**Hand-over note: visit to a supplier of modules for drinks kiosks**

Their customers build coffee kiosks and market stalls. Pulled coffee means lifting a hot pot all day, and staff for it are hard to find. They want a ready module that every kiosk builder can bolt in: a six-axis robot arm with a gripper, which lifts a long-spouted pot and pours from a height into a second pot. They expect to take 3,000 a year.

What they asked for:
- Reach of 600 mm from the shoulder to the wrist's centre.
- A pull of at least 500 mm straight up, 350 mm in front of the upright axis, in about a second.
- 3 kg at the grip, besides the gripper. The tool flange must also bear 135 N downward, for a heavy pot in a hard stop.
- At least 300° of turn about the upright axis.
- The pot comes back to its place within 0.5 mm.
- One pour a minute, ten hours a day, indoors, IP40.
- A body no wider than 200 mm, leaving aside the pot and the gripper's cable. At most 35 kg with the gripper.
- The public stands at the counter, so the drives and their cables must not show.
- If the power fails, nothing drops and the pot stays held. If the control fails at full speed, the three main axes must end on stops that survive it.

What it must fit:
- A stand with four M8 bolts on a 150 mm square.
- Tools to ISO 9409-1-31.5-4-M5, as some builders fit their own.
- Their pot: 1 kg, 1.2 litres, with a 14 mm grip post 63 mm from its axis. The post has a cross hole countersunk to 7 mm.
- A separate cabinet with 200 V servo amplifiers and 24 V for brakes.

It is a middle-priced product: cost counts, but not before accuracy.

We are machine builders with our own foundry and machine shop. One mould takes twelve chills at most, and drives are bought in.

## Design

**What a pull asks of the joints**

I split the reach into an upper arm of 290 mm and a forearm of 310 mm, whose line lies 20 mm above the elbow. That gives 290 + √(310² + 20²) = 600.6 mm. The flange is 75 mm beyond the wrist's centre and the grip 73 mm beyond the flange. Stretched level, the load therefore hangs 458 mm from the elbow and 748 mm from the shoulder.

Three cases size the arm:
- **3 kg at full stretch.** The load alone gives 3 × 9.81 × 0.748 = 22 N m at the shoulder and 13.5 N m at the elbow. The arm's own weight, still an estimate, brings these to about 59 and 25 N m.
- **135 N at the flange.** This gives 135 × 0.675 = 91 N m at the shoulder and 52 N m at the elbow, plus own weight.
- **A runaway at full speed.** At 336°/s and an estimated 3.25 kg m², the stretched arm carries about 56 J into the shoulder's stop.

The pull itself is easy. A 600 mm rise of the wrist at 350 mm, from 150 mm below the shoulder, swings the shoulder over about 52° and the elbow over about 72°.

**Where the motors hide in 200 mm**

| Choice | Taken | Rejected, and why |
|---|---|---|
| Joints A2, A3, A5 | Fork: reducer at one cheek, hollow stub and bearing at the other | One-sided joint: these reducers have no through bore, so the wires would go round the outside |
| A1 motor | Beside the axis, 85 mm away, on a belt | On the axis: it blocks the wires' way up |
| A2 motor | Frameless, in the left cheek; its encoder ends 82.5 mm from the middle | Framed 60 mm motor behind the reducer: 35.5 + 108 = 143.5 mm, against 100 allowed. Belted below: it needs 60 mm, and 38 lie between column floor and fork root, so the shoulder would rise |
| A3 motor | Across the upper arm below the fork, on a belt | On the elbow's axis: 57 + 92 = 149 mm |
| Reducers | Strain-wave | Planetary with 3′ of backlash: 0.65 mm at the grip |

The forearm's tube is too slim for a motor beside the wires. A4 therefore has a frameless motor on a hollow shaft. A5 has a belt under the forearm's left cover, and A6 is driven directly.

**Torque, axis by axis**

| Axis | Ratio | Needed at rest, N m | Rated / peak, N m | Brake at joint, N m |
|---|---|---|---|---|
| A1 | 100 | none | 87 / 204 | 130 |
| A2 | 100 | 59 | 87 / 204 | 130 |
| A3 | 100 | 25 | 31 / 70 | 60 |
| A4 | 50 | 5 | 7 / 23 | 16 |
| A5 | 80 | 5 | 7.7 / 16 | 14.4 |
| A6 | 50 | about 1 | 3.5 / 8.3 | 8 |

A3's ratio follows from the 135 N at the flange. At full stretch they ask about 62 N m of the elbow, and at 80:1 a reducer of this size peaks at 56. At 100:1 it peaks at 70, and the elbow still does 390°/s.

The motors cover the rated figures. On A3, for example, 0.48 N m × 100 × 75% = 36 N m. A5 turns its motor fastest, at 529 × 80 / 6 = 7,050 rpm, and these motors run to 8,000. Each brake holds more than the rated torque. Its nominal torque lies below the peak, to spare the reducer, but on A6 that is only 8 against 8.3 N m, so upper limits must be agreed with the makers.

In normal work, strength doesn't set the castings' walls. At the upper arm's waist, 135 N × 549 mm = 74 N m on a section modulus of roughly 16 cm³ gives about 5 MPa. A crash on A2's stop brings 31 kN × 66 mm = 2,046 N m, up to 128 MPa there, so the waist must be calculated for it.

**Stops for a runaway**

- **A1:** a steel tooth meets a sliding lug between two polyurethane cords, each 12 mm across and 100 mm long. The slide lets the axis turn 340° and still stop softly.
- **A2:** the upper arm's wall, 10 mm thick there, meets a polyurethane bar of 20 × 14 × 60 mm on a ribbed ledge.
- **A3:** the same idea, with bars of 12 × 14 × 50 mm.
- **A4 and A6** have no hard stops, so only the control keeps them from overtwisting their cables. A separate cut-off is still to be designed.

If A2's bar gives 3.6 mm, the peak force is 2 × 56 / 0.0036 = 31 kN. That exceeds the static rating of the joint's bearings, so they must be inspected after such a crash. A3's bars, at 34 J in 4 mm, pass on 17 kN, to be checked likewise. This stays open: a softer stop needs room that the fork doesn't have, so fork or bearings must grow.

**Wires on the right, belts on the left**

The harness enters behind the base and rises through A1 in an acetal tube. It then passes the hollow stubs of A2 and A3, a second tube in A4, and the stub of A5. A1 and A4 twist it, and A2 twists and bends it. At A3 and A5 it lies in coils of 230 and 220 mm, which wind and unwind. It is tied on both sides of each joint that it crosses.

On the arm, only the gripper's cable runs outside. Its free loop is 360 mm long, so that A5 and A6 keep their whole travel. Near the ends of that travel it bends and twists more than is good for a long life. A longer loop or a tighter working range must be settled.

**Making 3,000 a year**

| Pieces | Material | Process | What it asks of the shape |
|---|---|---|---|
| Base, column, link arm, arm housing, forearm, wrist housing | Aluminium A356 | Gravity die casting, milled, painted; sand cores in all but the base | 2° draft, 1.5 mm stock on machined faces |
| Seven covers | PC-ABS V0 | Injection moulded in colour | 2.5 mm walls, sunk screw wells |
| Two cable tubes | Acetal | Injection moulded | Tapered bore |
| Trunnions, motor shafts, centring ring, tool flange | Steel C45 | Turned, then drilled or milled | Round forms, holes mostly from the ends |
| Motor housings, wrist cap, gripper adapter, A1 input pulley | Aluminium 6061-T6 | Turned, then milled | The same |
| Fingers | Aluminium 6061-T6 | Milled | One contour |
| Motor plates, floor and connector plates | Mild steel S235 | Laser cut, zinc plated | Flat |
| Tie bars, harness and loop brackets | Stainless steel 304 | Laser cut, brackets bent | At most one bend |
| A1 stop plate, slider, keeper | Wear steel 450 HB, 42CrMo4, S355 | Laser cut, milled, laser cut | Flat or stepped |
| Encoder board in the base | FR4 | Etched, then fitted with parts | 46 x 76 mm, four screw holes |

The forks and hollow insides need sand cores, which pressure die casting would wash away. Milling from solid would turn most of each block into chips. With only twelve chills to a mould, thick spots must be fed by their neighbours. The ledges under the A3 bars therefore run on into the left cheek.

In each fork, the stub's bore is finished from the left through the reducer's opening. Both seats then share one clamping and one axis.

Motors, reducers, brakes, encoders, bearings, belts, sockets and the gripper are bought. Several reducer housings and short braked motors are made to our order, which ties us to their suppliers.

**Holding the pot**

The gripper is self-locking and presses with 140 N. Each finger has a groove for the 14 mm post and a cone-tipped pin that enters the countersunk hole. The pot can't slip or turn even if friction fails.

**Assembly and service**

The A1 unit is screwed under the column, and both are lowered onto the base and screwed from below. The upper arm goes into the column's fork with its reducer already in the hub. Trunnion and motor follow from the two sides. Elbow, forearm and wrist come next, then the harness, floor plate and covers.

The A3 and A5 belts can be tensioned with only the left covers off. The A1 belt is reached through the base's floor, so the robot comes off its stand first.

**Check against the brief**

| Target | Verdict |
|---|---|
| Reach 600 mm | Met, 600.6 mm |
| Pull 500 mm in a second | Met, 600 mm; the elbow swings over about 72° and does 390°/s; even speeding up and braking, at 2.4 m/s², lifts A3's 25 N m to about 31 of 70 |
| 3 kg at the grip | Met at rest at full stretch, A3 at about 25 of 31 N m. Top speed under load needs a shorter reach |
| 135 N at the flange | Met at full stretch for a moment, with the arm still: A3 needs about 62 N m and peaks at 70. A hard stop also slows the arm itself, and A3's brake may slip from about 60; the braking allowed must be worked out |
| Turn 300° | Met, 340° |
| Return within 0.5 mm | To be tested |
| One pour a minute, ten hours a day | Life of harness and drives to be tested |
| IP40 | To be tested; it keeps out no water, so spills must stay off the arm. Some will still land on it, and its motors run on 200 V, so the cabinet is fed through a 30 mA residual-current device of type B; that the six amplifiers' own leakage doesn't trip it is still to be checked |
| Width 200 mm | Met, 179 mm at the foot |
| 35 kg | Met, 27.4 kg |
| Nothing on show | Met from the counter's side but for the gripper's cable, the only one outside on the arm; the buyer must say if it may show. The cabinet's cables plug in behind the base |
| Power failure | Met at rest: every brake exceeds its load, and the gripper locks itself. How far a moving arm sinks before they grip isn't worked out yet |
| Stops survive | To be tested once A2's fork or bearings are changed; as drawn, A2's bearings need inspection afterwards |
| Stand, tool flange, pot, cabinet | Met: 9 mm holes on 150 mm, the ISO pattern, 14 mm grooves, 200 V and 24 V. The pins need the 4.2 mm cross hole that is drawn; its real bore is a question for the buyer |
| Middle price | Not costed |
| 3,000 a year | Not shown; machine hours and chills per mould are still to be planned |

design.py (build123d, millimetres) builds the pieces and their assembly, and ends with product, the parts list, where each made piece names the folder of its shop programs. Its other words: bodies: what moves as one, the first standing still; joins: how the copies of a body hold; joints: a tree, each at 0 in the pose drawn; couples: gears, screws, belts and cables; order: each copy with the way it comes from, and how far; show: about six seconds of the product at work; stands: false if it is held, hung or bolted down; mounted: what a wall, door or bench holds; yearly: how many are made in a year; spec: the ratings, loads, sizes and flows of such a product; drives: what moves each axis; tools: tool points with their payload; harnesses: wires and cables with their ends, holds and runs, cut to length. Part 1 of 5:

FILE: design.py
import math
from collections import namedtuple
from functools import cache

from build123d import *


# ---------------------------------------------------------------- axes
# Each link has x forward and y to its left. Drives lie on the left, the harness on the right.
A2_HEIGHT = 330
LINK_LENGTH = 290
A4_OFFSET = 20
ARM_LENGTH = 310
FLANGE_REACH = 75
POSE = {"A1": -45, "A2": 5, "A3": -18, "A4": -28, "A5": 93, "A6": 72}  # from link upright, arm level along +x
BASE_HEADING = -90  # the base faces the counter
TRAVEL = {"A1": (BASE_HEADING - 170, BASE_HEADING + 170), "A2": (-105, 130), "A3": (-205, 60), "A4": (-185, 185), "A5": (-120, 120), "A6": (-350, 350)}

# ---------------------------------------------------------------- outer forms
DRAFT = 2
# A row: place along the link, back, front, half width, radii of knuckle, bevel and corner, angle at which the side's crown begins.
COLUMN_FOOT = 222
COLUMN_ROWS = (
    (COLUMN_FOOT - 3, -78, 78, 78, 76, 76, 76, 68),
    (227, -77, 75.5, 77.5, 72, 72, 70, 69),
    (240, -69, 58, 77, 72, 54, 34, 75),
    (254, -61, 43, 78, 80, 38, 14, 76),
    (273, -57, 39.5, 81.5, 100, 30, 7, 74),
    (303, -55.5, 49.5, 86, 115, 30, 6, 70),
    (A2_HEIGHT, -55.5, 55.5, 87.5, 120, 30, 6, 68),
)
LINK_ROWS = (
    (0, -55, 55, 36.5, 3, 3, 3, 88.5),
    (22, -51.5, 50.5, 36.5, 3, 3, 3, 88.5),
    (50, -43, 36, 36.2, 5, 5, 5, 87.5),
    (85, -37.5, 24, 34.6, 7, 7, 7, 86),
    (126, -36, 21, 35.5, 7, 7, 7, 85),
    (138, -36.5, 22.5, 40, 8, 12, 8, 85),
    (150, -38, 25, 55, 12, 50, 9, 84),
    (162, -40, 28, 72, 17, 110, 9, 84),
    (172, -41.5, 30.5, 80, 20, 145, 9, 84),
    (188, -43, 34, 83, 20, 150, 9, 84),
    (245, -46, 43.5, 83, 20, 150, 9, 84),
    (LINK_LENGTH, -46.5, 46.5, 83, 20, 150, 9, 84),
)
A4_SEAM = 152
ARM_ROWS = (
    (0, -52, 55, 38.4, 24, 16, 10, 88),
    (20, -49, 56.5, 38.4, 24, 16, 10, 88),
    (42, -36, 57, 38.4, 24, 14, 9, 88),
    (62, -24, 57, 38.2, 24, 13, 9, 87),
    (85, -20, 57, 38, 24, 13, 10, 86),
    (A4_SEAM + 3, -16.5, 56.5, 36.5, 24, 13, 11, 85),
)
ARM_BEVEL = (78, 20)  # the cone that bevels the tube's corners: its diameter at the seam, and its angle
FOREARM_START = A4_SEAM + 1 - ARM_LENGTH
FOREARM_ROWS = (
    (FOREARM_START - 3, -36.5, 36.5, 36.5, 34, 30, 26, 85),
    (-147, -36.5, 36.5, 37.5, 32, 30, 24, 85),
    (-137, -36.5, 36.5, 45.5, 22, 40, 13, 85),
    (-127, -36.5, 36.5, 53, 14, 60, 8, 85),
    (-112, -36.5, 36.5, 54.5, 14, 65, 7, 85),
    (0, -35.5, 35.5, 54.5, 14, 65, 7, 85),
)
# The left cover stands 5 higher than the right one, over the A5 reducer and its belt
A5_COVER_ROWS = (
    *FOREARM_ROWS[:3],
    (-127, -36.1, 36.1, 56.5, 14, 75, 7, 85),
    (-112, -36.2, 36.2, 59.5, 14, 90, 6, 85),
    (0, -35.2, 35.2, 59.5, 14, 90, 6, 85),
)
WRIST_FACE = 44
WRIST_ROWS = (
    (0, -36.5, 36.5, 29.5, 6, 6, 6, 88),
    (14, -34.5, 34.5, 29.5, 8, 8, 8, 88),
    (28, -29.5, 29.5, 28.4, 20, 20, 20, 85),
    (38, -27.6, 27.6, 27.6, 26.4, 26.4, 26.4, 82),
    (WRIST_FACE + 3, -27.5, 27.5, 27.5, 26.8, 26.8, 26.8, 82),
)
UPRIGHT = Plane.XY
LEVEL = Plane((0, 0, 0), x_dir=(0, 0, 1), z_dir=(1, 0, 0))
# A form: its rows, how they are stacked, the angles at which knuckle, bevel and corner begin, and the rows that end in a barrel.
COLUMN_FORM = (COLUMN_ROWS, "upright", (4, 18, 30), (-1,))
LINK_FORM = (LINK_ROWS, "upright", (3.5, 21, 26), (0, -1))
ARM_FORM = (ARM_ROWS, "level", (5, 25, 50), (0,))
FOREARM_FORM = (FOREARM_ROWS, "level", (4, 22, 28), (-1,))
A5_COVER_FORM = (A5_COVER_ROWS, *FOREARM_FORM[1:])
WRIST_FORM = (WRIST_ROWS, "level", (6, 30, 55), (0,))
ROW_STEP = 7

# ---------------------------------------------------------------- standard parts
PITCH = {2.5: 0.45, 3: 0.5, 4: 0.7, 5: 0.8}
CLEAR = {2.5: 2.9, 3: 3.4, 4: 4.5, 5: 5.5, 8: 9}
CAP_HEAD = {2.5: (4.5, 2), 3: (5.5, 2.5), 4: (7, 3), 5: (8.5, 4)}  # ISO 4762: head, key
BUTTON_HEAD = {3: (5.7, 2), 4: (7.6, 2.5)}  # ISO 7380: head, key
SUNK_HEAD = {3: (6.72, 2)}  # ISO 10642: head, key
KEY = {8: (3, 1.2, 1.4), 14: (5, 2, 2.3)}  # shaft: key's width, its height above the shaft, keyway's depth in the hub
PLAY = 0.02  # off a pilot's diameter
GRIP = 0.01  # on an m6 dowel's diameter
DIAMOND_PLAY = 0.04  # off the diameter of a diamond pin's head
DIAMOND_LAND, DIAMOND_FLANK = 0.3, 30  # its lands as a share of the diameter, and its flanks' angle
SLOT_ROOM = 0.5  # each way along a dowel's slot
BOND = 0.04  # between the diameters of a bonded seat
FLOAT = 0.2  # along the axis, beside a ring or collar that is only shut in
STOCK = 1.5  # on a casting's machined faces
LINE_STOCK = 0.8  # on the diameter of an opening that is line-bored from the far side

# ---------------------------------------------------------------- bought drives
# The A1 and A5 reducers and the 40 and 60 mm motor flanges have catalogue sizes. The other housings, the A6 motor, the shafts' lengths and
# the brakes are to the arm maker's order
Servo = namedtuple("Servo", "size corner length flange pilot pcd thread shaft reach")
A1_SERVO = Servo(60, 79, 108, 7, 50, 70, 4, 14, 26)
A3_SERVO = Servo(40, 52, 92, 5, 30, 46, 3, 8, 19)
A5_SERVO = Servo(40, 52, 72, 5, 30, 46, 3, 8, 20)
A6_SERVO = Servo(38, 48, 66, 5, 30, 42, 3, 8, 11)
SERVO_SPLIT = (0.48, 0.74)  # where brake and encoder begin, as shares of the length
# A cup-type strain-wave unit, from its input face: body, length, output flange, its step and thickness, cup, back wall,
# the boss that holds the input bearing inside the wave generator, and the output screws.
Gear = namedtuple("Gear", "body length out step thick cup back boss pcd count thread")
A2_GEAR = Gear(85, 40.5, 64, 3, 9, 62, 2.5, 6, 42, 10, 5)
A3_GEAR = Gear(62, 36, 44, 2, 12, 43, 3, 6, 30, 6, 5)
A4_GEAR = Gear(54, 36, 38, 6.5, 12, 36, 3, 3, 24, 8, 3)
A5_GEAR = Gear(42.5, 25, 31, 1.5, 10, 35, 3, 7, 23, 8, 3)
A6_GEAR = Gear(40, 22, 24, 2, 8, 28, 4, 4, 13.5, 6, 3)
A2_OUTPUT_PITCH = 32  # degrees; the screws stand in two groups, with a dowel in each gap
# The outputs of A2, A3 and A5 are centred by a spigot, whose bore is cut with the support bearing's seat: diameter, length.
OUTPUT_SPIGOT = {A2_GEAR: (24, 5), A3_GEAR: (18, 5), A5_GEAR: (14, 2.8)}
SEAL_CONE = (1, 20)  # the lead-in that opens a lip seal: its depth on the radius, and its angle
# An end screw draws the wave generators of A2 and A6 against their shafts' ends. That of A4 has a sleeve, which the unit's
# input bearing holds both ways and two set screws lock to the motor shaft.
A2_DRAW_THREAD, A2_DRAW_SEAT, A6_DRAW_THREAD = 5, 22, 3
A6_PORT, A6_PLUG_D, A6_PLUG_LENGTH = 7, 8, 4  # in the output flange, for the end screw; the rubber plug is drawn free
A4_SLEEVE_D, A4_SLEEVE_OUT, A4_SET_LEVEL, A4_SET_ANGLE = 25, 7.5, 4.8, 45
INPUT_SHOULDER = 10  # across a belted unit's shaft, behind its pulley
Square = namedtuple("Square", "side corner start end pcd thread")
A3_FLANGE = Square(66, 16, 0, 6, 71, 5)
Round = namedtuple("Round", "d seat end pcd thread")
A5_FLANGE = Round(55, 3, 12, 49, 3)  # flat size 14 unit, 55 x 25
A5_UNIT_ANGLES, A5_COVER_ANGLES = (0, 90, 135, 180, 225, 270), (45, 315)  # of the flange's screws, and of its threads for the cover
A4_FLANGE_D, A4_FLANGE_PCD, A4_FLANGE_THICK = 66, 60, 5
A6_FLANGE_D, A6_FLANGE_PCD, A6_FLANGE_THICK = 52, 48, 6
# The hollow hat-type unit of A1.
A1_OUT_D, A1_OUT_PCD, A1_OUT_THICK = 110, 102, 22
A1_BODY_D, A1_BODY_PCD, A1_BODY_THICK = 85, 77, 24
A1_SHAFT_D, A1_SHAFT_BORE, A1_SHAFT_PCD, A1_SHAFT_OUT = 42, 29, 35.5, 8
A1_SCREWS = 12
# Frameless motors of A2 and A4, with their bearings, brakes and encoders. The length is that of the laminations.
Frameless = namedtuple("Frameless", "outer gap bore length")
A2_MOTOR = Frameless(69, 42, 24, 17)
A4_MOTOR = Frameless(42, 27.6, 22, 17)
END_WINDING, WINDING_GAP = 3, 1.5  # beyond both ends of the laminations, and from there to any metal
Ring = namedtuple("Ring", "bore outer width")
CENTRING_RING, PILOT_DEPTH = Ring(66, 70, 6.3), 2
ROTOR_BEARING = Ring(20, 27, 4)  # 6704
HUB_BEARING = Ring(45, 58, 7)  # 6809
WRIST_BEARING = Ring(30, 37, 4)  # 6706
LOCK_WASHER = Ring(4.3, 8, 0.5)  # DIN 6798 A
WASHER = {4: Ring(4.3, 9, 0.8), 5: Ring(5.3, 10, 1)}  # ISO 7089, 300 HV
RING_LUG = 0.8
BRAKE = Ring(19, 53.5, 10)
Brake = namedtuple("Brake", "flats disc")
A2_BRAKE, A4_BRAKE = Brake(52, 40), Brake(40, 32)
ENCODER = Ring(19, 36, 6)
NOSE_FLATS, TAIL_FLATS, FLAT_PLAY = 18.5, 18, 0.1  # across the flats that drive wave generator and brake disc; the play comes off the shaft
BRAKE_PCD, BRAKE_SEAT = 48, 7
ENCODER_PCD, ENCODER_SEAT = 30, 3.5
A2_SEAL = Ring(A2_GEAR.body, 95, 5)
A3_SEAL = Ring(A3_GEAR.body, 70, 4)
LIP_SQUEEZE, SEAL_GRIP = 0.6, 0.3  # lips are drawn free, into the face that they run on; rubber backs are this much over their bores
# Toothed belts, all 1:1. The motor's pulley has two flanges; the reducer's has none, so that the belt slides onto it.
# A groove: pitch, pitch line above the pulley, depth, radius at its root, its flanks' angle, radius at the teeth's tips.
Groove = namedtuple("Groove", "pitch line depth root flank tip")
HTD5, GT3 = Groove(5, 0.57, 2.2, 1.6, 6, 0.45), Groove(3, 0.38, 1.14, 0.85, 9, 0.25)  # HTD 5M and 3GT
# A belt: groove, the pulleys' teeth, face and flanges, the belt's width and back.
Toothed = namedtuple("Toothed", "groove teeth face flange width back")
A1_BELT = Toothed(HTD5, 32, 11, 1, 9, 1.7)
A3_BELT = Toothed(GT3, 30, 10, 1, 9, 1.2)
A5_BELT = Toothed(GT3, 20, 6.5, 0.8, 6, 1.2)
PULLEY_RIM = 2
A1_PULLEY_HUB, A1_PULLEY_RECESS = 47, 3
SET_SCREW = {8: (3, 3), 14: (5, 12)}  # shaft: thread, length

# ---------------------------------------------------------------- base
FOOT_SIDE, FOOT_THICK, FOOT_HOLES, FOOT_SPOT = 179, 20, 150, 20
BASE_TOP, BASE_RADIUS, BASE_WALL = COLUMN_FOOT - 3, 78, 10
BASE_WELL = 140
DECK_TOP, A1_SEAT, DECK_UNDER = 187, 178, 168
BOX_BACK, BOX_HALF, BOX_TOP = -170, 64, 176
PANEL_X, PANEL_Z, PANEL_SIZE, PANEL_WINDOW, PANEL_THICK = -164, 72, (100, 96), (73, 71), 5
PANEL_SCREWS = tuple((y, z) for y in (-43, 43) for z in (-41, 41))
POWER_SOCKET, DATA_SOCKET, IO_SOCKET, EARTH_POINT = (-20, 0), (18, -20), (18, 4), (14, 26)  # y, z on the panel
POWER_WINDOW, POWER_SCREWS = (20, 44), (-28, 28)
FLOOR_TOP, FLOOR_THICK = 8, 5
FLOOR_SCREWS = ((20, -73), (20, 73), (-140, -52), (-140, 52))
A1_CENTRES, A1_PLATE_TOP, A1_PLATE_THICK = 85, 137, 4
A1_POSTS = tuple((x, y) for x in (-20, 20) for y in (-36, 36))  # about the motor
A1_PLATE_SIZE = (64, 84)
# A tooth on the column meets a slider's lug half a degree past either end of A1. Radii: the plate's inside, its rim, the tooth's tip.
STOP_RADII, STOP_THICK, STOP_SPAN, STOP_FLANK = (43.5, 56.5, 66), 5, 39, 4.6
LUG_RADII, LUG_TOP = (58, 66), 202
# The slider lies under a keeper in a channel of the deck, between two buffers that take 55 J in 29 degrees. Spans are half angles.
CHANNEL_RADIUS, CHANNEL_WIDTH, CHANNEL_DEPTH, CHANNEL_CORNER = 59.25, 14.5, 12, 5.2
SLIDER_SPAN, SLIDER_STROKE, SLIDER_PLAY = 30, 32, 0.15
A1_BUFFER_D, A1_BUFFER_LENGTH = CHANNEL_DEPTH, 100
KEEPER, KEEPER_PCD, KEEPER_SCREWS = Ring(86, 133, 3), 95, 8
BOARD_SIZE, BOARD_THICK, BOARD_X, BOARD_SPACER = (46, 76), 1.6, 37, 8
BOARD_SOCKETS = (*((-18.5, y) for y in (-21, -7, 7, 21)), *((-8, y) for y in (21, -21, 0)))  # six encoders, then the controller
BOARD_HOLES = tuple((x, y) for x in (-19, 19) for y in (-34, 34))
# Three ribs end at one level: two carry the harness bracket, the third the earth screw.
RIB_SEAT, BRACKET_HOLES, BASE_EARTH = 76, ((20, -48), (20, 48)), (-22, -52)
# The bracket's tab: its back's distance from A1, its width and height, and the tie's height.
BRACKET_X, BRACKET_WIDTH, BRACKET_HEIGHT, BRACKET_TIE = 7, 22, 34, 24
TUBE_D, TUBE_BORE, TUBE_LENGTH, TUBE_COLLAR, TUBE_SEAT = 27, 23, 84, 50, 3

# ---------------------------------------------------------------- rotating column
COLUMN_WALL, COLUMN_GAP, COLUMN_FLOOR = 6, 36.5, 233
COLUMN_SEAT, COLUMN_SEAM, COLUMN_EDGE = 42, 69, 74.5
COLUMN_CROTCH = ((-70, 258), (-25, 271), (5, 271), (45, 251))
COLUMN_COVER_RADIUS = 45
COLUMN_COVER_FOOT = ((25, 272), (27, 242), (-45, 242))
COLUMN_TOP_SCREW = (13, A2_HEIGHT + 35.2)
COLUMN_LOW_SCREWS = ((18, 259), (-37, 259))
COLUMN_TIE = (18, 54, 284)
COLUMN_EARTH = (-26, -50, 286)
A2_PCD, A2_HOUSING, A2_HOUSING_SEAT = 77, 84, 3.5
# A pair of dowels: shank and head, length, circle, angle of the first; the shank is pressed into the casting, and the head slips into the reducer.
# Ring and spigot centre the A2 unit, so its dowels are diamond pins: they bear along their circle, and are free across it.
# The output's holes go through the hub's web, so these pins have a larger head, which shuts them in.
Dowels = namedtuple("Dowels", "d head length pcd start")
CHEEK_DOWELS, OUTPUT_DOWELS = Dowels(4, 4, 12, A2_PCD, 22.5), Dowels(5, 6, 12, A2_GEAR.pcd, 90)
PULL_THREAD, PULLER_LIP = (2.5, 5), (0.8, 1.8)  # in the cheek's dowels; the centring ring's lip, deep and wide

# ---------------------------------------------------------------- link arm
LINK_WALL, LINK_HUB, LINK_GAP = 5, 35, 40
LINK_SEAM, A3_SEAT, LINK_TRUNNION_SEAT = 60, 51, 46
LINK_CROTCH = ((-46, 199), (-4, 221), (8, 221), (33, 180))
WAIST_SEAM, WAIST_END, WAIST_SLOPE = 29, 119, (140, 168)
LINK_SCREWS = ((0, LINK_LENGTH + 37.5), (37.5, LINK_LENGTH), (-37.5, LINK_LENGTH), (27.5, 204), (-35, 204))
LINK_BIG_SCREWS = ((34, 246), (-36.5, 246))
LINK_LOW_SCREW, LINK_LOW_SEAT = (-7, 159.5), 58
WAIST_SCREWS = ((13.5, 124), (-28.5, 124))
A2_FACE, A2_WEB, A2_HEADS = 35.5, -15, 5
A3_MOTOR_AT = (-6.5, 185)
WAIST_TIE, CHEEK_TIE, LINK_EARTH = (4, -10, 136), (8, -56, 236), (21, -56, 221)

# ---------------------------------------------------------------- arm housing
ARM_WALL, ARM_HUB, ARM_PAD = 4.5, 39, 88
ARM_SEAM, ARM_COVER_ENDS = 44, (-22, 68)
ARM_SCREWS = tuple((x, y) for x in (-4, 57) for y in (-28, 28))
ARM_LOAD_THREADS, ARM_SIDE_HOLE = tuple((66, 38.2, z) for z in (8, A4_OFFSET)), (141, 36.5, 13)
LOAD_BOSS_FACE, LOAD_BOSS_WIDTH, LOAD_BOSS_SLOPE = 27.5, 6, 30  # the boss that keeps those threads blind slopes clear of the A4 motor's screws
A3_WEB, ARM_ARCH, A4_SEAT, A4_BORE = 14, 85, 143, 20
ARM_TIE, ARM_EARTH = (24, 17, 28), (46, 21, 14)
A4_TUBE, A4_COLLAR = Ring(12, 15, 94), Ring(14, 18, 2)

# ---------------------------------------------------------------- forearm and wrist
FOREARM_WALL, FOREARM_GAP, FOREARM_SEAM = 4, 29, 42
FOREARM_CROTCH = ((-68, 37), (-46.5, 18.3), (-46.5, -18.3), (-68, -37))
FOREARM_SCREWS = (*((x, z) for x in (-120, -72, -25) for z in (-27, 27)), (19.3, -19.3), (19.3, 19.3))
FOREARM_WEB, A5_SEAT, FOREARM_TRUNNION_SEAT = FOREARM_START + 7, 36, 35
WINDOW_LENGTH, WINDOW_RADIUS = 156, 29.8
A5_CENTRES = 82.5
FOREARM_TIE, A5_LOOP_TIE, FOREARM_EARTH = (-110, -39, 18), (-52, -38, -1), (-55, -38, 17)
FOREARM_DIMPLE, PAD_TOP, PAD_HOLES = (-104, -30, 35.1), 40, (-8, 8)
ACCESS_D = 31  # for the driver at the A4 output screws
TOOL_SOCKET = (-146, -36.5, 0)
CLIP_PLACES = (-104, -52)
PLATE_SIZE, PLATE_THICK, PLATE_EAR = (58, 40), 3, (15, 6)  # motor plates of A3 and A5
A3_SLOTS, A5_SLOTS = (tuple((30.5, hand * y) for hand in (-1, 1)) for y in (21, 15.5))  # outside the belts' strands
TIE_THICK, TIE_REACH, TIE_SPOT = 3, 18, 13
Trunnion = namedtuple("Trunnion", "bearing bore spigot length flange thick pcd thread")
HUB_TRUNNION = Trunnion(HUB_BEARING, 39, 49, 7, 67, 4, 59, 4)
WRIST_TRUNNION = Trunnion(WRIST_BEARING, 26, 32.5, 7, 46, 3, 39.5, 3)
WRIST_HUB, WRIST_ROOM = 28, 40
# The harness crosses A3 and A5 in coils round their axes. At A3 a bracket reaches through the trunnion and holds the coil's
# fixed end in the hub; at A5 a post on the A6 motor holds the moving end under the cover
LOOP_THICK, LOOP_BEND, LOOP_LEG, LOOP_FINGER = 2, 2, 9, 6
LOOP_OFFSET, LOOP_DEPTH, LOOP_TIE = 14, 30, 1.5  # the leg's face from the axis, the finger below the flange, the tie along the finger
TIE_POST_FLATS, TIE_POST_LENGTH, TIE_POST_AT = 5, 22, (2.5, -9)
WRIST_BAR_WIDTH, WRIST_BAR_REACH, WRIST_BAR_SPAN = 4, 8, 21
CAP_D, CAP_LENGTH, CAP_SEAT, CAP_SKEW = 55, 13, 10, 12
A6_DOWELS = Dowels(2, 2, 8, A6_FLANGE_PCD, -CAP_SKEW)  # the unit has a hole for the first and a radial slot for the second
# ISO 9409-1-31.5-4-M5
ISO_PCD, ISO_OUTER, ISO_RECESS, ISO_DEPTH, ISO_DOWEL = 31.5, 40, 20, 6, 5

# ---------------------------------------------------------------- end stops and mastering
# A5 meets buffers in the root of its fork, just past its travel
# A buffer: diameter, height, its stem's diameter and length. Its place: the stretch of the fork's root, the distance along it, and y.
Buffer = namedtuple("Buffer", "d high stem long")
A5_BUFFER, A5_BUFFER_PLACES = Buffer(8, 4, 4, 3.5), ((0, 23.5, 0), (2, 5, 0))
# At A3 the arm housing meets a bar that is bonded into either edge of the fork's root, and takes up to 34 J in 4 mm
# A strike: the angle of A3, and the place on the arm housing, in x and z.
Bar = namedtuple("Bar", "width height length")
A3_BUFFER, OVERRUN, BUFFER_ROOM = Bar(12, 14, 50), 0.5, 0.5
A3_STRIKES = ((TRAVEL["A3"][0] - OVERRUN, 76, 57), (TRAVEL["A3"][1] + OVERRUN, 106, -18.8))
# At A2 the link arm's thickened wall meets a larger bar, which lies on a ribbed ledge in either edge of the fork's root
# Its strikes end with the angle from the link's length to the way that the wall faces.
A2_BUFFER, STRIKE_WALL, STRIKE_SPAN = Bar(20, 14, 60), 10, 36
A2_STRIKES = ((TRAVEL["A2"][0] - OVERRUN, -41, 60, -79), (TRAVEL["A2"][1] + OVERRUN, 26.2, 76, 74))
LEDGE_THICK, LEDGE_REACH, LEDGE_RIB_START = 8, 15, 20  # ledge and rib; the ledge inward from the bar's middle; the rib from A1
# Each axis is mastered with a gauge pin, which passes a cheek into the hub (A2, A3, A5) or lies in a notch across the seam (A4).
# A1 has a hole on either side of its seam for a two-pin gauge
GAUGE, GAUGE_DEPTH, WITNESS = 4, 4, 2
A1_GAUGE_LEVELS = (210, 226)
A2_GAUGE, A3_GAUGE, A5_GAUGE = (60, 135), (36.5, 22.5), (26.5, 180)  # radius, and angle from +x upward; A2 is mastered at -45 degrees, the others at 0

# ---------------------------------------------------------------- gripper and pot, from the flange's face
GRIPPER_D, ADAPTER_THICK, ADAPTER_SEAT, GRIPPER_PCD = 46, 9, 3.7, 36
GRIPPER_LENGTH, GRIPPER_FOOT, JAW_HEIGHT, JAW_STROKE = 45, 5, 5, 7
GRIPPER_SKEW = 12
ADAPTER_SLOT_DEPTH = 4.5
GRIPPER_PLATE_ANGLE, GRIPPER_PLATE = -42, (14, 20)
PINION_D, PINION_LENGTH, RACK_TOP = 6, 16, GRIPPER_LENGTH - 8
GLAND_ELBOW, GLAND_WAY, GLAND_LENGTH = Vector(0, -27, 10), Vector(0.9, -0.15, -0.4).normalized(), 7
FINGER_SIZE, FINGER_GAP, FINGER_SEAT = (23, 14, 24), 3, 5
FINGER_SCREWS = ((12.5, -6), (12.5, 6))
# A cone-tipped pin in each finger finds a countersunk cross hole in the post, so that the pot can neither turn nor slip
FINGER_PIN, PIN_TIP, PIN_CONE, POST_COUNTERSINK = (4, 10), 2, 1.5, 7
POT_AXIS, POT_TOP, POT_HEIGHT, POT_WALL = 136, 73, 192, 1
POT_MOUTH, POT_BELLY, POT_NECK, POT_BAND = 39, 53, 24, 14
POST_D, POST_OFFSET = 14, 63
RING_THICK, RING_WIDTH, RING_SET_SCREW = 6, 7, 4
LOWER_RING, UPPER_RING = 6, 170
SPOUT_D, SPOUT_ROOT, SPOUT_LEAN = (21, 13), 31, 40
STAY_WIDTH, STAY_THICK, STAY_LEVEL = 10, 2, 183

FORE, AFT, LEFT, RIGHT, UP, DOWN = (1, 0, 0), (-1, 0, 0), (0, 1, 0), (0, -1, 0), (0, 0, 1), (0, 0, -1)
STANDING = (Align.CENTER, Align.CENTER, Align.MIN)

# Machined features. way points out of the metal; points are the holes' mouths; above is the stock over a mouth;
# cored is the hole that is there already; lead is the chamfer. Kinds: drill, tap, ream, mill (flat floor), bore (H7), back (faced from behind).
Holes = namedtuple("Holes", "name kind way points d depth above cored lead pitch", defaults=(0, 0, 0, 0))
# Kinds: face (all above the outline's plane), pocket, rim (a pocket whose middle is open already, or that one pass round it clears).
Flat = namedtuple("Flat", "name kind way outline above cutter")


# ---------------------------------------------------------------- helpers
def section(back, front, half, radii, angles):
    """A link's cross-section: tangent arcs for face, knuckle, bevel, corner and crowned side, drafted from y = 0."""
    turns = [math.radians(a) for a in (DRAFT, *angles, 90)]
    runs = [Vector(math.cos(b) - math.cos(a), math.sin(b) - math.sin(a)) for a, b in zip(turns, turns[1:])]
    depth, centre = (front - back) / 2, (front + back) / 2
    rest = Vector(-depth, half) - sum((run * r for run, r in zip(runs[1:], radii)), Vector())
    span = runs[0].cross(runs[-1]).Z
    radii = (rest.cross(runs[-1]).Z / span, *radii, runs[0].cross(rest).Z / span)
    quarter = [Vector(depth, 0)]
    for r, a, b in zip(radii, turns, turns[1:]):
        hub = quarter[-1] - Vector(math.cos(a), math.sin(a)) * r
        quarter += [hub + Vector(math.cos(t), math.sin(t)) * r for t in ((a + b) / 2, b)]
    flank = [(p.X, p.Y) for p in quarter[:-2]]
    side = [*flank, (0, half), *((-x, y) for x, y in flank[::-1])]
    points = [(centre + x, y) for x, y in side + [(x, -y) for x, y in side[-2::-1]]]
    return Face(Wire([Edge.make_three_point_arc(*points[k:k + 3]) for k in range(0, len(points) - 1, 2)]))


def evened(rows):
    """Rows at even steps, on curves that pass through the given ones, start and end level, and never overshoot."""
    rates = [[(v - u) / (b[0] - a[0]) for u, v in zip(a, b)] for a, b in zip(rows, rows[1:])]
    level = [1] + [0] * (len(rows[0]) - 1)
    slopes = [level, *([2 * p * q / (p + q) if p * q > 0 else 0 for p, q in zip(a, b)] for a, b in zip(rates, rates[1:])), level]
    length = rows[-1][0] - rows[0][0]
    count, out = math.ceil(length / ROW_STEP), []
    for i in range(count + 1):
        at = rows[0][0] + length * i / count
        k = max(n for n in range(len(rows) - 1) if rows[n][0] <= at)
        h = rows[k + 1][0] - rows[k][0]
        t = (at - rows[k][0]) / h
        out.append([(1 + 2 * t) * (1 - t) ** 2 * a + t * (1 - t) ** 2 * h * p + t * t * (3 - 2 * t) * b + t * t * (t - 1) * h * q
                    for a, b, p, q in zip(rows[k], rows[k + 1], slopes[k], slopes[k + 1])])
    return out


@cache
def skin(form, wall=0):
    """A link's outer body, lofted through its rows and closed by a barrel about each axis that crosses it; with wall, the room inside."""
    rows, stack, angles, barrels = form
    plane, rows, faces = UPRIGHT if stack == "upright" else LEVEL, evened(rows), []
    for k, (at, back, front, half, *radii, crown) in enumerate(rows):
        before, after = rows[max(k - 1, 0)], rows[min(k + 1, len(rows) - 1)]
        inset = [wall * math.hypot(1, (after[i] - before[i]) / (after[0] - before[0]) * (0 < k < len(rows) - 1)) for i in (1, 2, 3)]
        radii = [max(r - max(inset), 2) for r in radii]
        faces.append(plane.offset(at) * section(back + inset[0], front - inset[1], half - inset[2], radii, (*angles, crown)))
    parts = [Solid.make_loft([face.outer_wire() for face in faces])]
    for k in barrels:
        hub = plane.from_local_coords(((rows[k][1] + rows[k][2]) / 2, 0, rows[k][0]))
        half_face = faces[k].split(Plane(hub, z_dir=plane.x_dir))
        parts.append(Solid.revolve(half_face, 180, Axis(hub, plane.y_dir * (k or 1))))
    return parts[0].fuse(*parts[1:])


def frame(point, way):
    """The plane at a point that faces one way."""
    return Plane(point, x_dir=(LEFT if way[2] else UP) if way[0] else FORE, z_dir=way)


def at(point, way, turn=0):
    return frame(point, way).location * Rot(0, 0, turn)


def side(y):
    """The plane at y, sketched in x and z."""
    return Plane.XZ.offset(-y)


def beside(y, points):
    return [(x, y, z) for x, z in points]


def level(z, points):
    return [(x, y, z) for x, y in points]


def circle(centre, way, pcd, count, start=0):
    """The points of a bolt circle."""
    return [tuple((at(centre, way, start + 360 * k / count) * Pos(pcd / 2, 0)).position) for k in range(count)]


def output_circle(gear, centre, way):
    """The points of a reducer's output screws."""
    if gear is not A2_GEAR:
        return circle(centre, way, gear.pcd, gear.count)
    group = gear.count // 2
    return [p for k in range(group) for p in circle(centre, way, gear.pcd, 2, (k - (group - 1) / 2) * A2_OUTPUT_PITCH)]


def about(height, radius, angle):
    """In x and z: a point round an axis at that height."""
    return radius * math.cos(math.radians(angle)), height + radius * math.sin(math.radians(angle))


def rod(point, way, d, length, draft=0):
    """A boss or a core print; it narrows by its draft."""
    if draft:
        return Solid.make_cone(d / 2, d / 2 - length * math.tan(math.radians(draft)), length, frame(point, way))
    return Solid.make_cylinder(d / 2, length, frame(point, way))


def block(x=(-400, 400), y=(-400, 400), z=(-400, 400)):
    return Solid.make_box(*(max(r) - min(r) for r in (x, y, z)), Plane((min(x), min(y), min(z))))


def prism(points, y0, y1):
    """A polygon in x and z, from y0 to y1."""
    return Solid.extrude(Face(Wire.make_polygon(beside(y0, points))), (0, y1 - y0, 0))


def turned(profile):
    """A profile of (radius, z), revolved about z."""
    with BuildPart() as part:
        with BuildSketch(Plane.XZ):
            Polygon(*profile, align=None)
        revolve(axis=Axis.Z)
    return part.part


def sleeve(bore, outer, z0, z1):
    return turned([(bore / 2, z0), (outer / 2, z0), (outer / 2, z1), (bore / 2, z1)])


def patch(place, width, height, corner):
    """A rounded rectangle at a place."""
    with BuildSketch() as sketch:
        RectangleRounded(width, height, corner)
    return place * sketch.face()


def trough(line, y0, y1, radii, wall=0):
    """The gap of a fork: all that lies to the left of a line in x and z, with a round root along each stretch."""
    with BuildPart() as gap:
        for (a, b), r in zip(zip(line, line[1:]), radii):
            along = Vector(b[0] - a[0], 0, b[1] - a[1]).normalized()
            with BuildSketch(Plane((a[0], (y0 + y1) / 2, a[1]), x_dir=LEFT, z_dir=along)):
                with Locations((0, 200 - wall)):
                    RectangleRounded(y1 - y0, 400, r + wall)
            extrude(amount=300, both=True)
    return gap.part


def lugs(points, hub, y0, y1, width=6.8):
    """Screw lugs that run from each point outward into the wall; hub gives the point that they run away from."""
    with BuildPart() as part:
        with BuildSketch(side(y0)):
            for point in points:
                out = (Vector(point) - Vector(hub(point))).normalized()
                SlotCenterPoint(Vector(point) + out * 6, point, width)
        extrude(amount=y0 - y1)
    return part.solids()


def cutters(features):
    """What the machined features take away."""
    out = []
    for f in features:
        if isinstance(f, Flat):
            out.append(Solid.extrude(f.outline, Vector(f.way) * (f.above + 0.5)))
            continue
        r, top, pitch = f.d / 2, f.above + 0.2 * (f.kind != "back"), f.pitch or PITCH.get(f.d)
        mouth = [(r + f.lead + top, top), (r, -f.lead)] if f.lead else [(r, top)]
        if f.kind in ("tap", "ream"):
            core, past = (r - pitch / 2, f.depth + 3 * pitch) if f.kind == "tap" else (r - 0.1, f.depth + 1)
            foot = [(core, -f.depth), (core, -past), (0, -past - core * math.tan(math.radians(20)))]
        else:
            foot = [(0, -f.depth - r * math.tan(math.radians(20)) * (f.kind == "drill"))]
        tool = turned([(0, top), *mouth, (r, -f.depth), *foot]).solid()
        out += [at(point, f.way) * tool for point in f.points]
    return out


def machined(blank, features):
    """A blank less its features: faces and pockets, then bores, then holes."""
    with BuildPart() as part:
        add(blank)
        for kinds in (("face", "pocket", "rim"), ("mill", "back"), ("bore",), ("drill", "tap", "ream")):
            if tools := cutters([f for f in features if f.kind in kinds]):
                add(tools, mode=Mode.SUBTRACT)
    return part.part


def trunnion_seat(trunnion, centre):
    """Spot face and threads for a trunnion in a right cheek. Its bore is line-bored from the left, through the reducer's."""
    opening = trunnion.spigot - LINE_STOCK
    return [
        Holes("trunnion face", "mill", RIGHT, [centre], trunnion.flange + 0.6, 0, STOCK, trunnion.spigot - 4),
        Holes("trunnion opening", "mill", RIGHT, [centre], opening, trunnion.length, 0, trunnion.spigot - 4, 0.9),
        Holes("trunnion threads", "tap", RIGHT, circle(centre, RIGHT, trunnion.pcd, 4, 45), trunnion.thread, 7.5),
        Holes("trunnion bore", "bore", LEFT, [tuple(Vector(centre) + (0, trunnion.length, 0))], trunnion.spigot, trunnion.length, 0, opening),
    ]


def hub_seats(bearing, hub, shoulder, gear, web, output, cored=0):
    """From the right side of a hub: the support bearing's seat, the opening behind it, and the web's bore for the reducer's spigot."""
    return [
        Holes("cable opening", "mill", RIGHT, [(0, -hub, 0)], shoulder, bearing.width + 5, 0, shoulder - 4),
        Holes("bearing seat", "bore", RIGHT, [(0, -hub, 0)], bearing.outer, bearing.width, 0, shoulder, 0.4),
        Holes("spigot bore", "bore", RIGHT, [(0, web, 0)], OUTPUT_SPIGOT[gear][0], output - web + 0.5, 0, cored),
    ]


def buffer_holes(line, buffer, places):
    """Square through the root of a fork."""
    holes = []
    for k, along, y in places:
        start, end = map(Vector, beside(y, line[k:k + 2]))
        run = (end - start).normalized()
        holes.append(Holes("buffer", "drill", (-run.Z, 0, run.X), [tuple(start + run * along)], buffer.stem, buffer.long + 1))
    return holes


def buffer_seat(place, bar, outward):
    """The cast recess for a bar; it may run out to one side."""
    with BuildPart() as seat:
        with BuildSketch(Plane(place * at((outward / 2, 0, bar.height / 2), LEFT))):
            RectangleRounded(bar.width + 2 * BUFFER_ROOM + abs(outward), bar.height, 2)
        extrude(amount=bar.length / 2 + BUFFER_ROOM, both=True)
    return seat.part


def gauge_hole(way, point, depth=GAUGE_DEPTH):
    return Holes("mastering hole", "ream", way, [point], GAUGE, depth)


def gauge_notch(way, floor, length):
    """Open downward, in the lugs under the A4 seam."""
    return Flat("mastering notch", "rim", way, patch(at(Vector(floor) + (0, 0, -2), way), 10, GAUGE, 1.6), length, 3)


# ---------------------------------------------------------------- base
BASE_FOOT_RADIUS = BASE_RADIUS + BASE_TOP * math.tan(math.radians(DRAFT))
FOOT_BOLTS = [(x * FOOT_HOLES / 2, y * FOOT_HOLES / 2) for x in (-1, 1) for y in (-1, 1)]
A1_POST_PLACES = [(x - A1_CENTRES, y) for x, y in A1_POSTS]
CHANNEL = Pos(0, 0, DECK_TOP - CHANNEL_DEPTH) * Rot(0, 0, 180)
BUFFER_SPAN = math.degrees(A1_BUFFER_LENGTH / 2 / CHANNEL_RADIUS)
CHANNEL_SPAN = SLIDER_SPAN + 2 * BUFFER_SPAN + 1.5  # the buffers' ends wedge in its round corners
KEEPER_HOLES = [p[:2] for p in circle((0, 0, 0), UP, KEEPER_PCD, KEEPER_SCREWS, 180 / KEEPER_SCREWS)]


def wedge(angle, near, far):
    """Between two radial flanks, either side of +x."""
    slope = math.tan(math.radians(angle))
    return Face(Wire.make_polygon([(near, -near * slope), (far, -far * slope), (far, far * slope), (near, near * slope)]))


def arc_band(radius, width, span, corner=0):
    """A stretch of a ring, either side of +x."""
    with BuildSketch() as sketch:
        with BuildLine():
            inner, outer = (CenterArc((0, 0), radius + hand * width / 2, -span, 2 * span) for hand in (-1, 1))
            for end in (0, 1):
                Line(inner @ end, outer @ end)
        make_face()
        if corner:
            fillet(sketch.vertices(), corner)
    return sketch.face()


def base_outside():
    with BuildPart() as part:
        add(rod((0, 0, -STOCK), UP, 2 * BASE_FOOT_RADIUS, BASE_TOP + 2 * STOCK, DRAFT))
        with BuildSketch(Plane.XY.offset(-STOCK)):
            with Locations((BOX_BACK / 2, 0)):
                RectangleRounded(-BOX_BACK, 2 * BOX_HALF, 17)
        extrude(amount=BOX_TOP + STOCK, taper=DRAFT)
        roof = part.faces().filter_by(Plane.XY).filter_by_position(Axis.Z, BOX_TOP - 1, BOX_TOP + 1)[0]
        fillet([e for e in roof.edges() if e.geom_type == GeomType.LINE or e.center().X < BOX_BACK + 30], 10)
        with BuildSketch(Plane.XY.offset(-STOCK)):
            RectangleRounded(FOOT_SIDE, FOOT_SIDE, 14)
        extrude(amount=FOOT_THICK + STOCK, taper=DRAFT)
        fillet([e for e in part.edges().filter_by(GeomType.CIRCLE).filter_by_position(Axis.Z, FOOT_THICK - 1, FOOT_THICK + 1) if e.radius > BASE_RADIUS], 3)
        add(rod((0, 0, BASE_TOP + STOCK), DOWN, BASE_WELL - 3, BASE_TOP - DECK_TOP, DRAFT), mode=Mode.SUBTRACT)
        add(rod((0, 0, DECK_TOP + 2), DOWN, 60, DECK_TOP + 2 - DECK_UNDER + STOCK, DRAFT), mode=Mode.SUBTRACT)
    return part.part


def base_room():
    height = DECK_UNDER
    with BuildPart() as room:
        add(rod((0, 0, -STOCK), UP, 2 * (BASE_FOOT_RADIUS - BASE_WALL), height, DRAFT))
        with BuildSketch(Plane.XY.offset(-STOCK)):
            with Locations(((BOX_BACK + 13) / 2, 0)):
                RectangleRounded(-BOX_BACK - 13, 2 * (BOX_HALF - BASE_WALL), 12)
        extrude(amount=height, taper=DRAFT)
        with BuildSketch(Plane.XY.offset(height)):  # ribs that carry the motor plate
            for x, y in A1_POST_PLACES:
                SlotCenterPoint((x, y + math.copysign(12, y)), (x, y), 14)
        extrude(amount=A1_PLATE_TOP - STOCK - height, taper=DRAFT, mode=Mode.SUBTRACT)
        with BuildSketch(Plane.XY.offset(height)):
            for x, y in (*BRACKET_HOLES, BASE_EARTH):
                SlotCenterPoint((x, y + math.copysign(14, y)), (x, y), 16)
        extrude(amount=RIB_SEAT - STOCK - height, taper=DRAFT, mode=Mode.SUBTRACT)
        add([rod((x, y, -STOCK), UP, 14, height, -DRAFT) for x, y in FLOOR_SCREWS], mode=Mode.SUBTRACT)
    return room.part


def floor_outline(play=0):
    with BuildSketch() as sketch:
        Circle(82 + play)
        with Locations((-81, 0)):
            RectangleRounded(162 + 2 * play, 2 * (BOX_HALF - 4 + play), 15 + play)
        fillet([v for v in sketch.vertices() if -70 < v.X < -30], 12 - play)
    return sketch.face()


def base_window():
    """The connector plate's recess and the opening behind it."""
    with BuildPart() as part:
        for x, width, height in ((PANEL_X, PANEL_SIZE[0] + 1, PANEL_SIZE[1] + 1), (PANEL_X + 16, *PANEL_WINDOW)):
            loft([patch(at((x - out, 0, PANEL_Z), AFT), height + 2 * wider, width + 2 * wider, 8.5 + wider) for out, wider in ((0, 0), (75, 2.6))])
    return part.part


def base_features():
    return [
        Flat("foot", "face", DOWN, patch(Pos(-40, 0, 0), 270, 190, 1), STOCK, 63),
        Flat("floor plate recess", "rim", DOWN, Pos(0, 0, FLOOR_TOP) * floor_outline(0.5), FLOOR_TOP, 20),
        Holes("foot bolts", "drill", DOWN, level(0, FOOT_BOLTS), CLEAR[8], FOOT_THICK + 1),
        Holes("foot dowels", "ream", DOWN, level(0, [(80, -55), (80, 55)]), 6, 10),
        Holes("floor plate threads", "tap", DOWN, level(FLOOR_TOP, FLOOR_SCREWS), 4, 9),
        Holes("motor plate seats", "mill", DOWN, level(A1_PLATE_TOP, A1_POST_PLACES), FOOT_SPOT, 0, STOCK),
        Holes("motor plate threads", "tap", DOWN, level(A1_PLATE_TOP, A1_POST_PLACES), 5, 12),
        Holes("rib seats", "mill", DOWN, level(RIB_SEAT, (*BRACKET_HOLES, BASE_EARTH)), 16, 0, STOCK),
        Holes("rib threads", "tap", DOWN, level(RIB_SEAT, (*BRACKET_HOLES, BASE_EARTH)), 4, 9),
        Holes("foot bolt seats", "mill", UP, level(FOOT_THICK, FOOT_BOLTS), FOOT_SPOT, 1),
        Holes("mastering hole", "bore", AFT, [(-BASE_RADIUS, 0, A1_GAUGE_LEVELS[0])], GAUGE, GAUGE_DEPTH, 0.5),
        Flat("rim", "face", UP, patch(Pos(0, 0, BASE_TOP), 160, 160, 1), STOCK, 63),
        Holes("seal seat", "mill", UP, [(0, 0, BASE_TOP)], BASE_WELL, 5, 0, BASE_WELL - 4, 0.5),
        Holes("deck", "mill", UP, [(0, 0, DECK_TOP)], KEEPER.outer + 1, 0, STOCK, 58),
        Flat("buffer channel", "rim", UP, CHANNEL * arc_band(CHANNEL_RADIUS, CHANNEL_WIDTH, CHANNEL_SPAN, CHANNEL_CORNER), CHANNEL_DEPTH, 10),
        Holes("keeper threads", "tap", UP, level(DECK_TOP, KEEPER_HOLES), 4, 10.5),
        Holes("pulley opening", "mill", UP, [(0, 0, DECK_TOP)], 64, DECK_TOP - DECK_UNDER + 2, 0, 58),
        Holes("deck underside", "back", UP, [(0, 0, DECK_UNDER)], A1_BODY_PCD + 9, 2),
        Holes("reducer seat", "bore", UP, [(0, 0, DECK_TOP)], A1_BODY_D, DECK_TOP - A1_SEAT, 0, 64, 0.5),
        Holes("reducer screws", "drill", UP, circle((0, 0, A1_SEAT), UP, A1_BODY_PCD, A1_SCREWS), CLEAR[4], 12.5),
        Holes("connector plate threads", "tap", AFT, [(PANEL_X, y, PANEL_Z + z) for y, z in PANEL_SCREWS], 4, 13),
    ]


def make_base():
    return machined(base_outside() - base_room() - base_window(), base_features())


# ---------------------------------------------------------------- rotating column
MASTER_LUG = about(A2_HEIGHT, *A2_GAUGE)
A2_STRIKE_PLACES = [Pos(x, 0, z) * Rot(0, lean, 0) for _, x, z, lean in A2_STRIKES]

A2_BUFFER_PLACES = [Pos(0, 0, A2_HEIGHT) * Rot(0, strike[0], 0) * place for strike, place in zip(A2_STRIKES, A2_STRIKE_PLACES)]


def column_cover_outline(inset=0):
    """In x and z: round about A2, with a straight back and a hollow front."""
    radius = COLUMN_COVER_RADIUS
    knee = Vector(COLUMN_COVER_FOOT[0]) - Vector(0, A2_HEIGHT)
    tangent = Vector(0, A2_HEIGHT) + knee.normalized().rotate(Axis.Z, math.degrees(math.acos(radius / knee.length))) * radius
    with BuildSketch() as sketch:
        with BuildLine():
            ThreePointArc(tangent, (0, A2_HEIGHT + radius), (-radius, A2_HEIGHT))
            Polyline((-radius, A2_HEIGHT), *COLUMN_COVER_FOOT[::-1], tangent)
        make_face()
        fillet(sketch.vertices().sort_by(Axis.Y)[2], 50)
        fillet(sketch.vertices().sort_by(Axis.Y)[:2], 10)
        if inset:
            offset(amount=-inset)
    return sketch.face()


def column_outside():
    with BuildPart() as part:
        add(skin(COLUMN_FORM))
        add(rod((MASTER_LUG[0], COLUMN_GAP - 4, MASTER_LUG[1]), LEFT, 15, 13, DRAFT))
    return part.part


def column_cores():
    inner = COLUMN_SEAT + STOCK
    radii = (4.5, 3, 10)
    with BuildPart() as gap:
        add(trough(COLUMN_CROTCH, -COLUMN_GAP, COLUMN_GAP, radii))
        add([buffer_seat(place, A2_BUFFER, outward) for place, outward in zip(A2_BUFFER_PLACES, (10, 0))])  # the rear seat runs out through the wall
        add(block(x=(-85, 75), z=(COLUMN_FOOT, 400)), mode=Mode.INTERSECT)
        add(rod((0, A2_FACE - 1, A2_HEIGHT), LEFT, A2_GEAR.body, 5), mode=Mode.SUBTRACT)
    with BuildPart() as room:
        add(skin(COLUMN_FORM, COLUMN_WALL))
        add(block(y=(4 - COLUMN_SEAM, COLUMN_SEAM - 4), z=(COLUMN_FLOOR, 400)), mode=Mode.INTERSECT)
        add(trough(COLUMN_CROTCH, -inner, inner, radii, 5), mode=Mode.SUBTRACT)
        for hand, place in zip((-1, 1), A2_BUFFER_PLACES):  # ledges under the buffers, each on a rib
            add(place * block((hand * LEDGE_REACH, -hand * 50), (-COLUMN_SEAT, COLUMN_SEAT), (0, A2_BUFFER.height + LEDGE_THICK)), mode=Mode.SUBTRACT)
            add(block((hand * LEDGE_RIB_START, hand * 80), (-LEDGE_THICK / 2, LEDGE_THICK / 2)), mode=Mode.SUBTRACT)
        for hand in (1, -1):
            extrude(side(hand * (COLUMN_SEAM - 6)) * column_cover_outline(4), 36, dir=(0, hand, 0))
            add(lugs(COLUMN_LOW_SCREWS, lambda p: (0, p[1]), hand * 56, hand * (COLUMN_SEAM + STOCK), 9), mode=Mode.SUBTRACT)
            add(rod((COLUMN_TIE[0], hand * COLUMN_SEAT, COLUMN_TIE[2]), (0, hand, 0), 12, COLUMN_TIE[1] - COLUMN_SEAT + STOCK, DRAFT), mode=Mode.SUBTRACT)
        add(lugs([COLUMN_TOP_SCREW], lambda p: (0, A2_HEIGHT), -COLUMN_SEAT, -COLUMN_SEAM - STOCK), mode=Mode.SUBTRACT)
        add([rod((COLUMN_EARTH[0], -COLUMN_SEAT, COLUMN_EARTH[2]), RIGHT, 11, STOCK - COLUMN_EARTH[1] - COLUMN_SEAT, DRAFT),
             rod((0, COLUMN_SEAT, A2_HEIGHT), LEFT, A2_HOUSING + 7, A2_HOUSING_SEAT + 0.5, DRAFT)], mode=Mode.SUBTRACT)
        add(rod((0, A2_FACE - 1, A2_HEIGHT), LEFT, CENTRING_RING.bore, 15))
        add(rod((0, -inner - 1, A2_HEIGHT), LEFT, HUB_TRUNNION.spigot - 4, inner + 1 - COLUMN_GAP))
        add(rod((0, 0, COLUMN_FLOOR + 1), DOWN, 36, 20))
        add(block((-85, 85), (-85, 85), (COLUMN_FOOT - 20, COLUMN_FOOT - STOCK)))
    return [gap.part, room.part]


def column_features():
    left, rim, foot = (0, COLUMN_SEAT, A2_HEIGHT), (0, COLUMN_SEAT + A2_HOUSING_SEAT, A2_HEIGHT), (0, 0, COLUMN_FOOT + 2)
    both = []
    for hand, way in ((1, LEFT), (-1, RIGHT)):
        tie = [(COLUMN_TIE[0], hand * COLUMN_TIE[1], COLUMN_TIE[2])]
        both += [
            Flat("cover recess", "rim", way, side(hand * COLUMN_SEAM) * column_cover_outline(-0.3), 13, 16),
            Flat("blunt edge of the recess", "rim", way, side(hand * COLUMN_EDGE) * column_cover_outline(-1.6), 7.5, 16),
            Holes("cover threads", "tap", way, beside(hand * COLUMN_SEAM, COLUMN_LOW_SCREWS + (COLUMN_TOP_SCREW,) * (hand < 0)), 3, 8),
            Holes("tie bar seat", "mill", way, tie, 14, 0, STOCK),
            Holes("tie bar thread", "tap", way, tie, 4, 8.5),
        ]
    return [
        Flat("foot", "face", DOWN, patch(Pos(0, 0, COLUMN_FOOT), 162, 162, 1), STOCK, 63),
        Holes("reducer seat", "mill", DOWN, [(0, 0, COLUMN_FOOT)], A1_OUT_D + 0.1, 2, 0, 36, 0.5),
        Holes("cable tube seat", "bore", DOWN, [foot], TUBE_COLLAR, TUBE_SEAT, 0, 36, 0.5),
        Holes("reducer threads", "tap", DOWN, circle(foot, DOWN, A1_OUT_PCD, A1_SCREWS), 4, 10.6),
        *both,
        Holes("motor room", "mill", LEFT, [rim], A2_HOUSING + 0.6, 0, COLUMN_SEAM - rim[1], CENTRING_RING.bore),
        Holes("motor seat", "bore", LEFT, [rim], A2_HOUSING, A2_HOUSING_SEAT, 0, CENTRING_RING.bore),
        Holes("centring bore", "bore", LEFT, [left], CENTRING_RING.outer, 8, 0, CENTRING_RING.bore),
        Holes("reducer pad", "back", LEFT, [(0, A2_FACE, A2_HEIGHT)], A2_GEAR.body + 3, 2),
        Holes("reducer screws", "drill", LEFT, circle(left, LEFT, A2_PCD, 8), CLEAR[4], 8),
        Holes("reducer dowels", "ream", LEFT, circle(left, LEFT, CHEEK_DOWELS.pcd, 2, CHEEK_DOWELS.start), CHEEK_DOWELS.d, 8),
        gauge_hole(LEFT, *beside(COLUMN_GAP + 9, [MASTER_LUG]), 10),
        Holes("earth seat", "mill", RIGHT, [COLUMN_EARTH], 14, 0, STOCK),
        Holes("earth thread", "tap", RIGHT, [COLUMN_EARTH], 4, 8.5),
        Holes("mastering hole", "bore", AFT, [(COLUMN_ROWS[1][1], 0, A1_GAUGE_LEVELS[1])], GAUGE, GAUGE_DEPTH, 1),
        *trunnion_seat(HUB_TRUNNION, (0, -COLUMN_SEAT, A2_HEIGHT)),
    ]


def make_rotating_column():
    return machined(column_outside() - column_cores(), column_features())


# ---------------------------------------------------------------- link arm
A3_CENTRES = math.dist(A3_MOTOR_AT, (0, LINK_LENGTH))
A3_BELT_ANGLE = math.degrees(math.atan2(LINK_LENGTH - A3_MOTOR_AT[1], -A3_MOTOR_AT[0]))
A3_MOTOR_PLACE = at((A3_MOTOR_AT[0], A3_SEAT, A3_MOTOR_AT[1]), LEFT, -A3_BELT_ANGLE)
A5_MOTOR_PLACE = at((-A5_CENTRES, A5_SEAT, 0), LEFT)
A2_OUTPUT = A2_FACE - A2_GEAR.length
A3_OUTPUT = A3_SEAT + A3_FLANGE.end - A3_GEAR.length
A5_OUTPUT = A5_SEAT + A5_FLANGE.end - A5_GEAR.length
A3_BUFFER_PLACES = [Pos(0, 0, LINK_LENGTH) * Rot(0, angle, 0) * at((x, 0, z), UP if z > 0 else DOWN) for angle, x, z in A3_STRIKES]


def beyond_right_seam(end, stock=0):
    """What lies to the right of the cable cover's seam, which steps down to the waist and ends there."""
    line = [(-LINK_SEAM - stock, 400), (-LINK_SEAM - stock, WAIST_SLOPE[1] + stock), (-WAIST_SEAM - stock, WAIST_SLOPE[0] + stock),
            (-WAIST_SEAM - stock, end), (-150, end - 6 if stock else end + 6), (-150, 400)]
    return Solid.extrude(Face(Wire.make_polygon([(-150, y, z) for y, z in line])), (300, 0, 0))


def link_outside():
    with BuildPart() as part:
        add(skin(LINK_FORM))
        add([block(y=(LINK_SEAM + STOCK, 100)), beyond_right_seam(WAIST_END + 1, STOCK)], mode=Mode.SUBTRACT)
        add(rod((LINK_LOW_SCREW[0], -LINK_LOW_SEAT - 1, LINK_LOW_SCREW[1]), LEFT, 6.2, 14, -DRAFT))
    return part.part


def link_cores():
    radii, reach = (6, 5, 20), A3_BUFFER.length / 2 + BUFFER_ROOM
    hub = lambda p: (0, min(p[1], LINK_LENGTH))
    with BuildPart() as gap:
        add(trough(LINK_CROTCH, -LINK_GAP, LINK_GAP, radii))
        add([buffer_seat(place, A3_BUFFER, outward) for place, outward in zip(A3_BUFFER_PLACES, (10, 0))])  # the rear seat runs out through the wall
        add(block(x=(-65, 65), z=(150, 355)), mode=Mode.INTERSECT)
    with BuildPart() as room:
        add(skin(LINK_FORM, LINK_WALL))
        add([trough(LINK_CROTCH, -LINK_TRUNNION_SEAT - STOCK, A3_SEAT + STOCK, radii, 4),
             block(y=(-60, -29.5), z=(-60, 100)), block(y=(-60, -27.5), z=(100, WAIST_END + 10)), block(y=(27.5, 60), z=(-60, WAIST_END))], mode=Mode.SUBTRACT)
        add([rod((0, A2_WEB, 0), LEFT, 104, 53), rod((0, 8.5 - LINK_HUB, 0), RIGHT, 70, 10),
             block(y=(LINK_GAP, A3_SEAT + STOCK), z=(209, 240)),
             *(rod((x, -LINK_GAP, z), RIGHT, 12.5, STOCK - y - LINK_GAP, DRAFT) for x, y, z in (CHEEK_TIE, LINK_EARTH))], mode=Mode.SUBTRACT)
        for hand, place in zip((-1, 1), A2_STRIKE_PLACES):  # thick where it strikes the A2 buffers, and from there to the hub, which feeds it
            add([place * block((-STRIKE_SPAN / 2, STRIKE_SPAN / 2), z=(-STRIKE_WALL, 20)), place * block((0, hand * 50), (A2_WEB, LINK_HUB), (-STRIKE_WALL, 20))], mode=Mode.SUBTRACT)
        for hand, foot in ((1, 168), (-1, 180)):  # ledges under the buffers; they run on into the left cheek, which feeds them
            add(block((A3_MOTOR_AT[0] + hand * (A3_SERVO.size / 2 + 2), hand * 60), (-reach - 4, A3_SEAT - STOCK), (foot, 215)), mode=Mode.SUBTRACT)
        for hand in (1, -1):
            add([*lugs(LINK_SCREWS, hub, hand * 46, hand * 64), *lugs(LINK_BIG_SCREWS, hub, hand * 46, hand * 64, 9)], mode=Mode.SUBTRACT)
        add([*lugs([LINK_LOW_SCREW], lambda p: (p[0], LINK_LENGTH), 47, 64), *lugs(WAIST_SCREWS, lambda p: (-7, p[1]), -17, -31),
             *lugs([WAIST_TIE[::2]], lambda p: (-7, p[1]), 4, WAIST_TIE[1] - STOCK, 11),
             block((LINK_LOW_SCREW[0] - 5, 30), (-45, -LINK_SEAM), (LINK_LOW_SCREW[1] - 4.5, LINK_LOW_SCREW[1] + 4.5))], mode=Mode.SUBTRACT)
        add(block((-29, 14), (-20, -44), (WAIST_END + 10, 150)))
        add([rod((0, 1, 0), LEFT, A2_GEAR.body - 2, 55), rod((0, -20, 0), LEFT, 20, 25), rod((0, -20, 0), RIGHT, 50, 35),
             rod((0, LINK_GAP, LINK_LENGTH), LEFT, A3_GEAR.body - 4, 15), rod((0, -LINK_GAP, LINK_LENGTH), RIGHT, HUB_TRUNNION.spigot - 4, 15)])
    return [gap.part, room.part]


def drive_seats(gear, centre, wall, motor, slots):
    """In a left cheek: the bore of a belted reducer, and the seat of its motor's plate."""
    return [
        Flat("motor plate seat", "pocket", LEFT, patch(motor * Pos(29, 0), 22, 2 * (slots[1][1] + PLATE_EAR[1] + 1), 4.2), STOCK, 8),
        Holes("reducer bore", "bore", LEFT, [centre], gear.body, wall + 0.5, 0, gear.body - 4, 0.5),
        Holes("motor plate threads", "tap", LEFT, [tuple((motor * Pos(*p)).position) for p in slots], 4, 7.5),
    ]
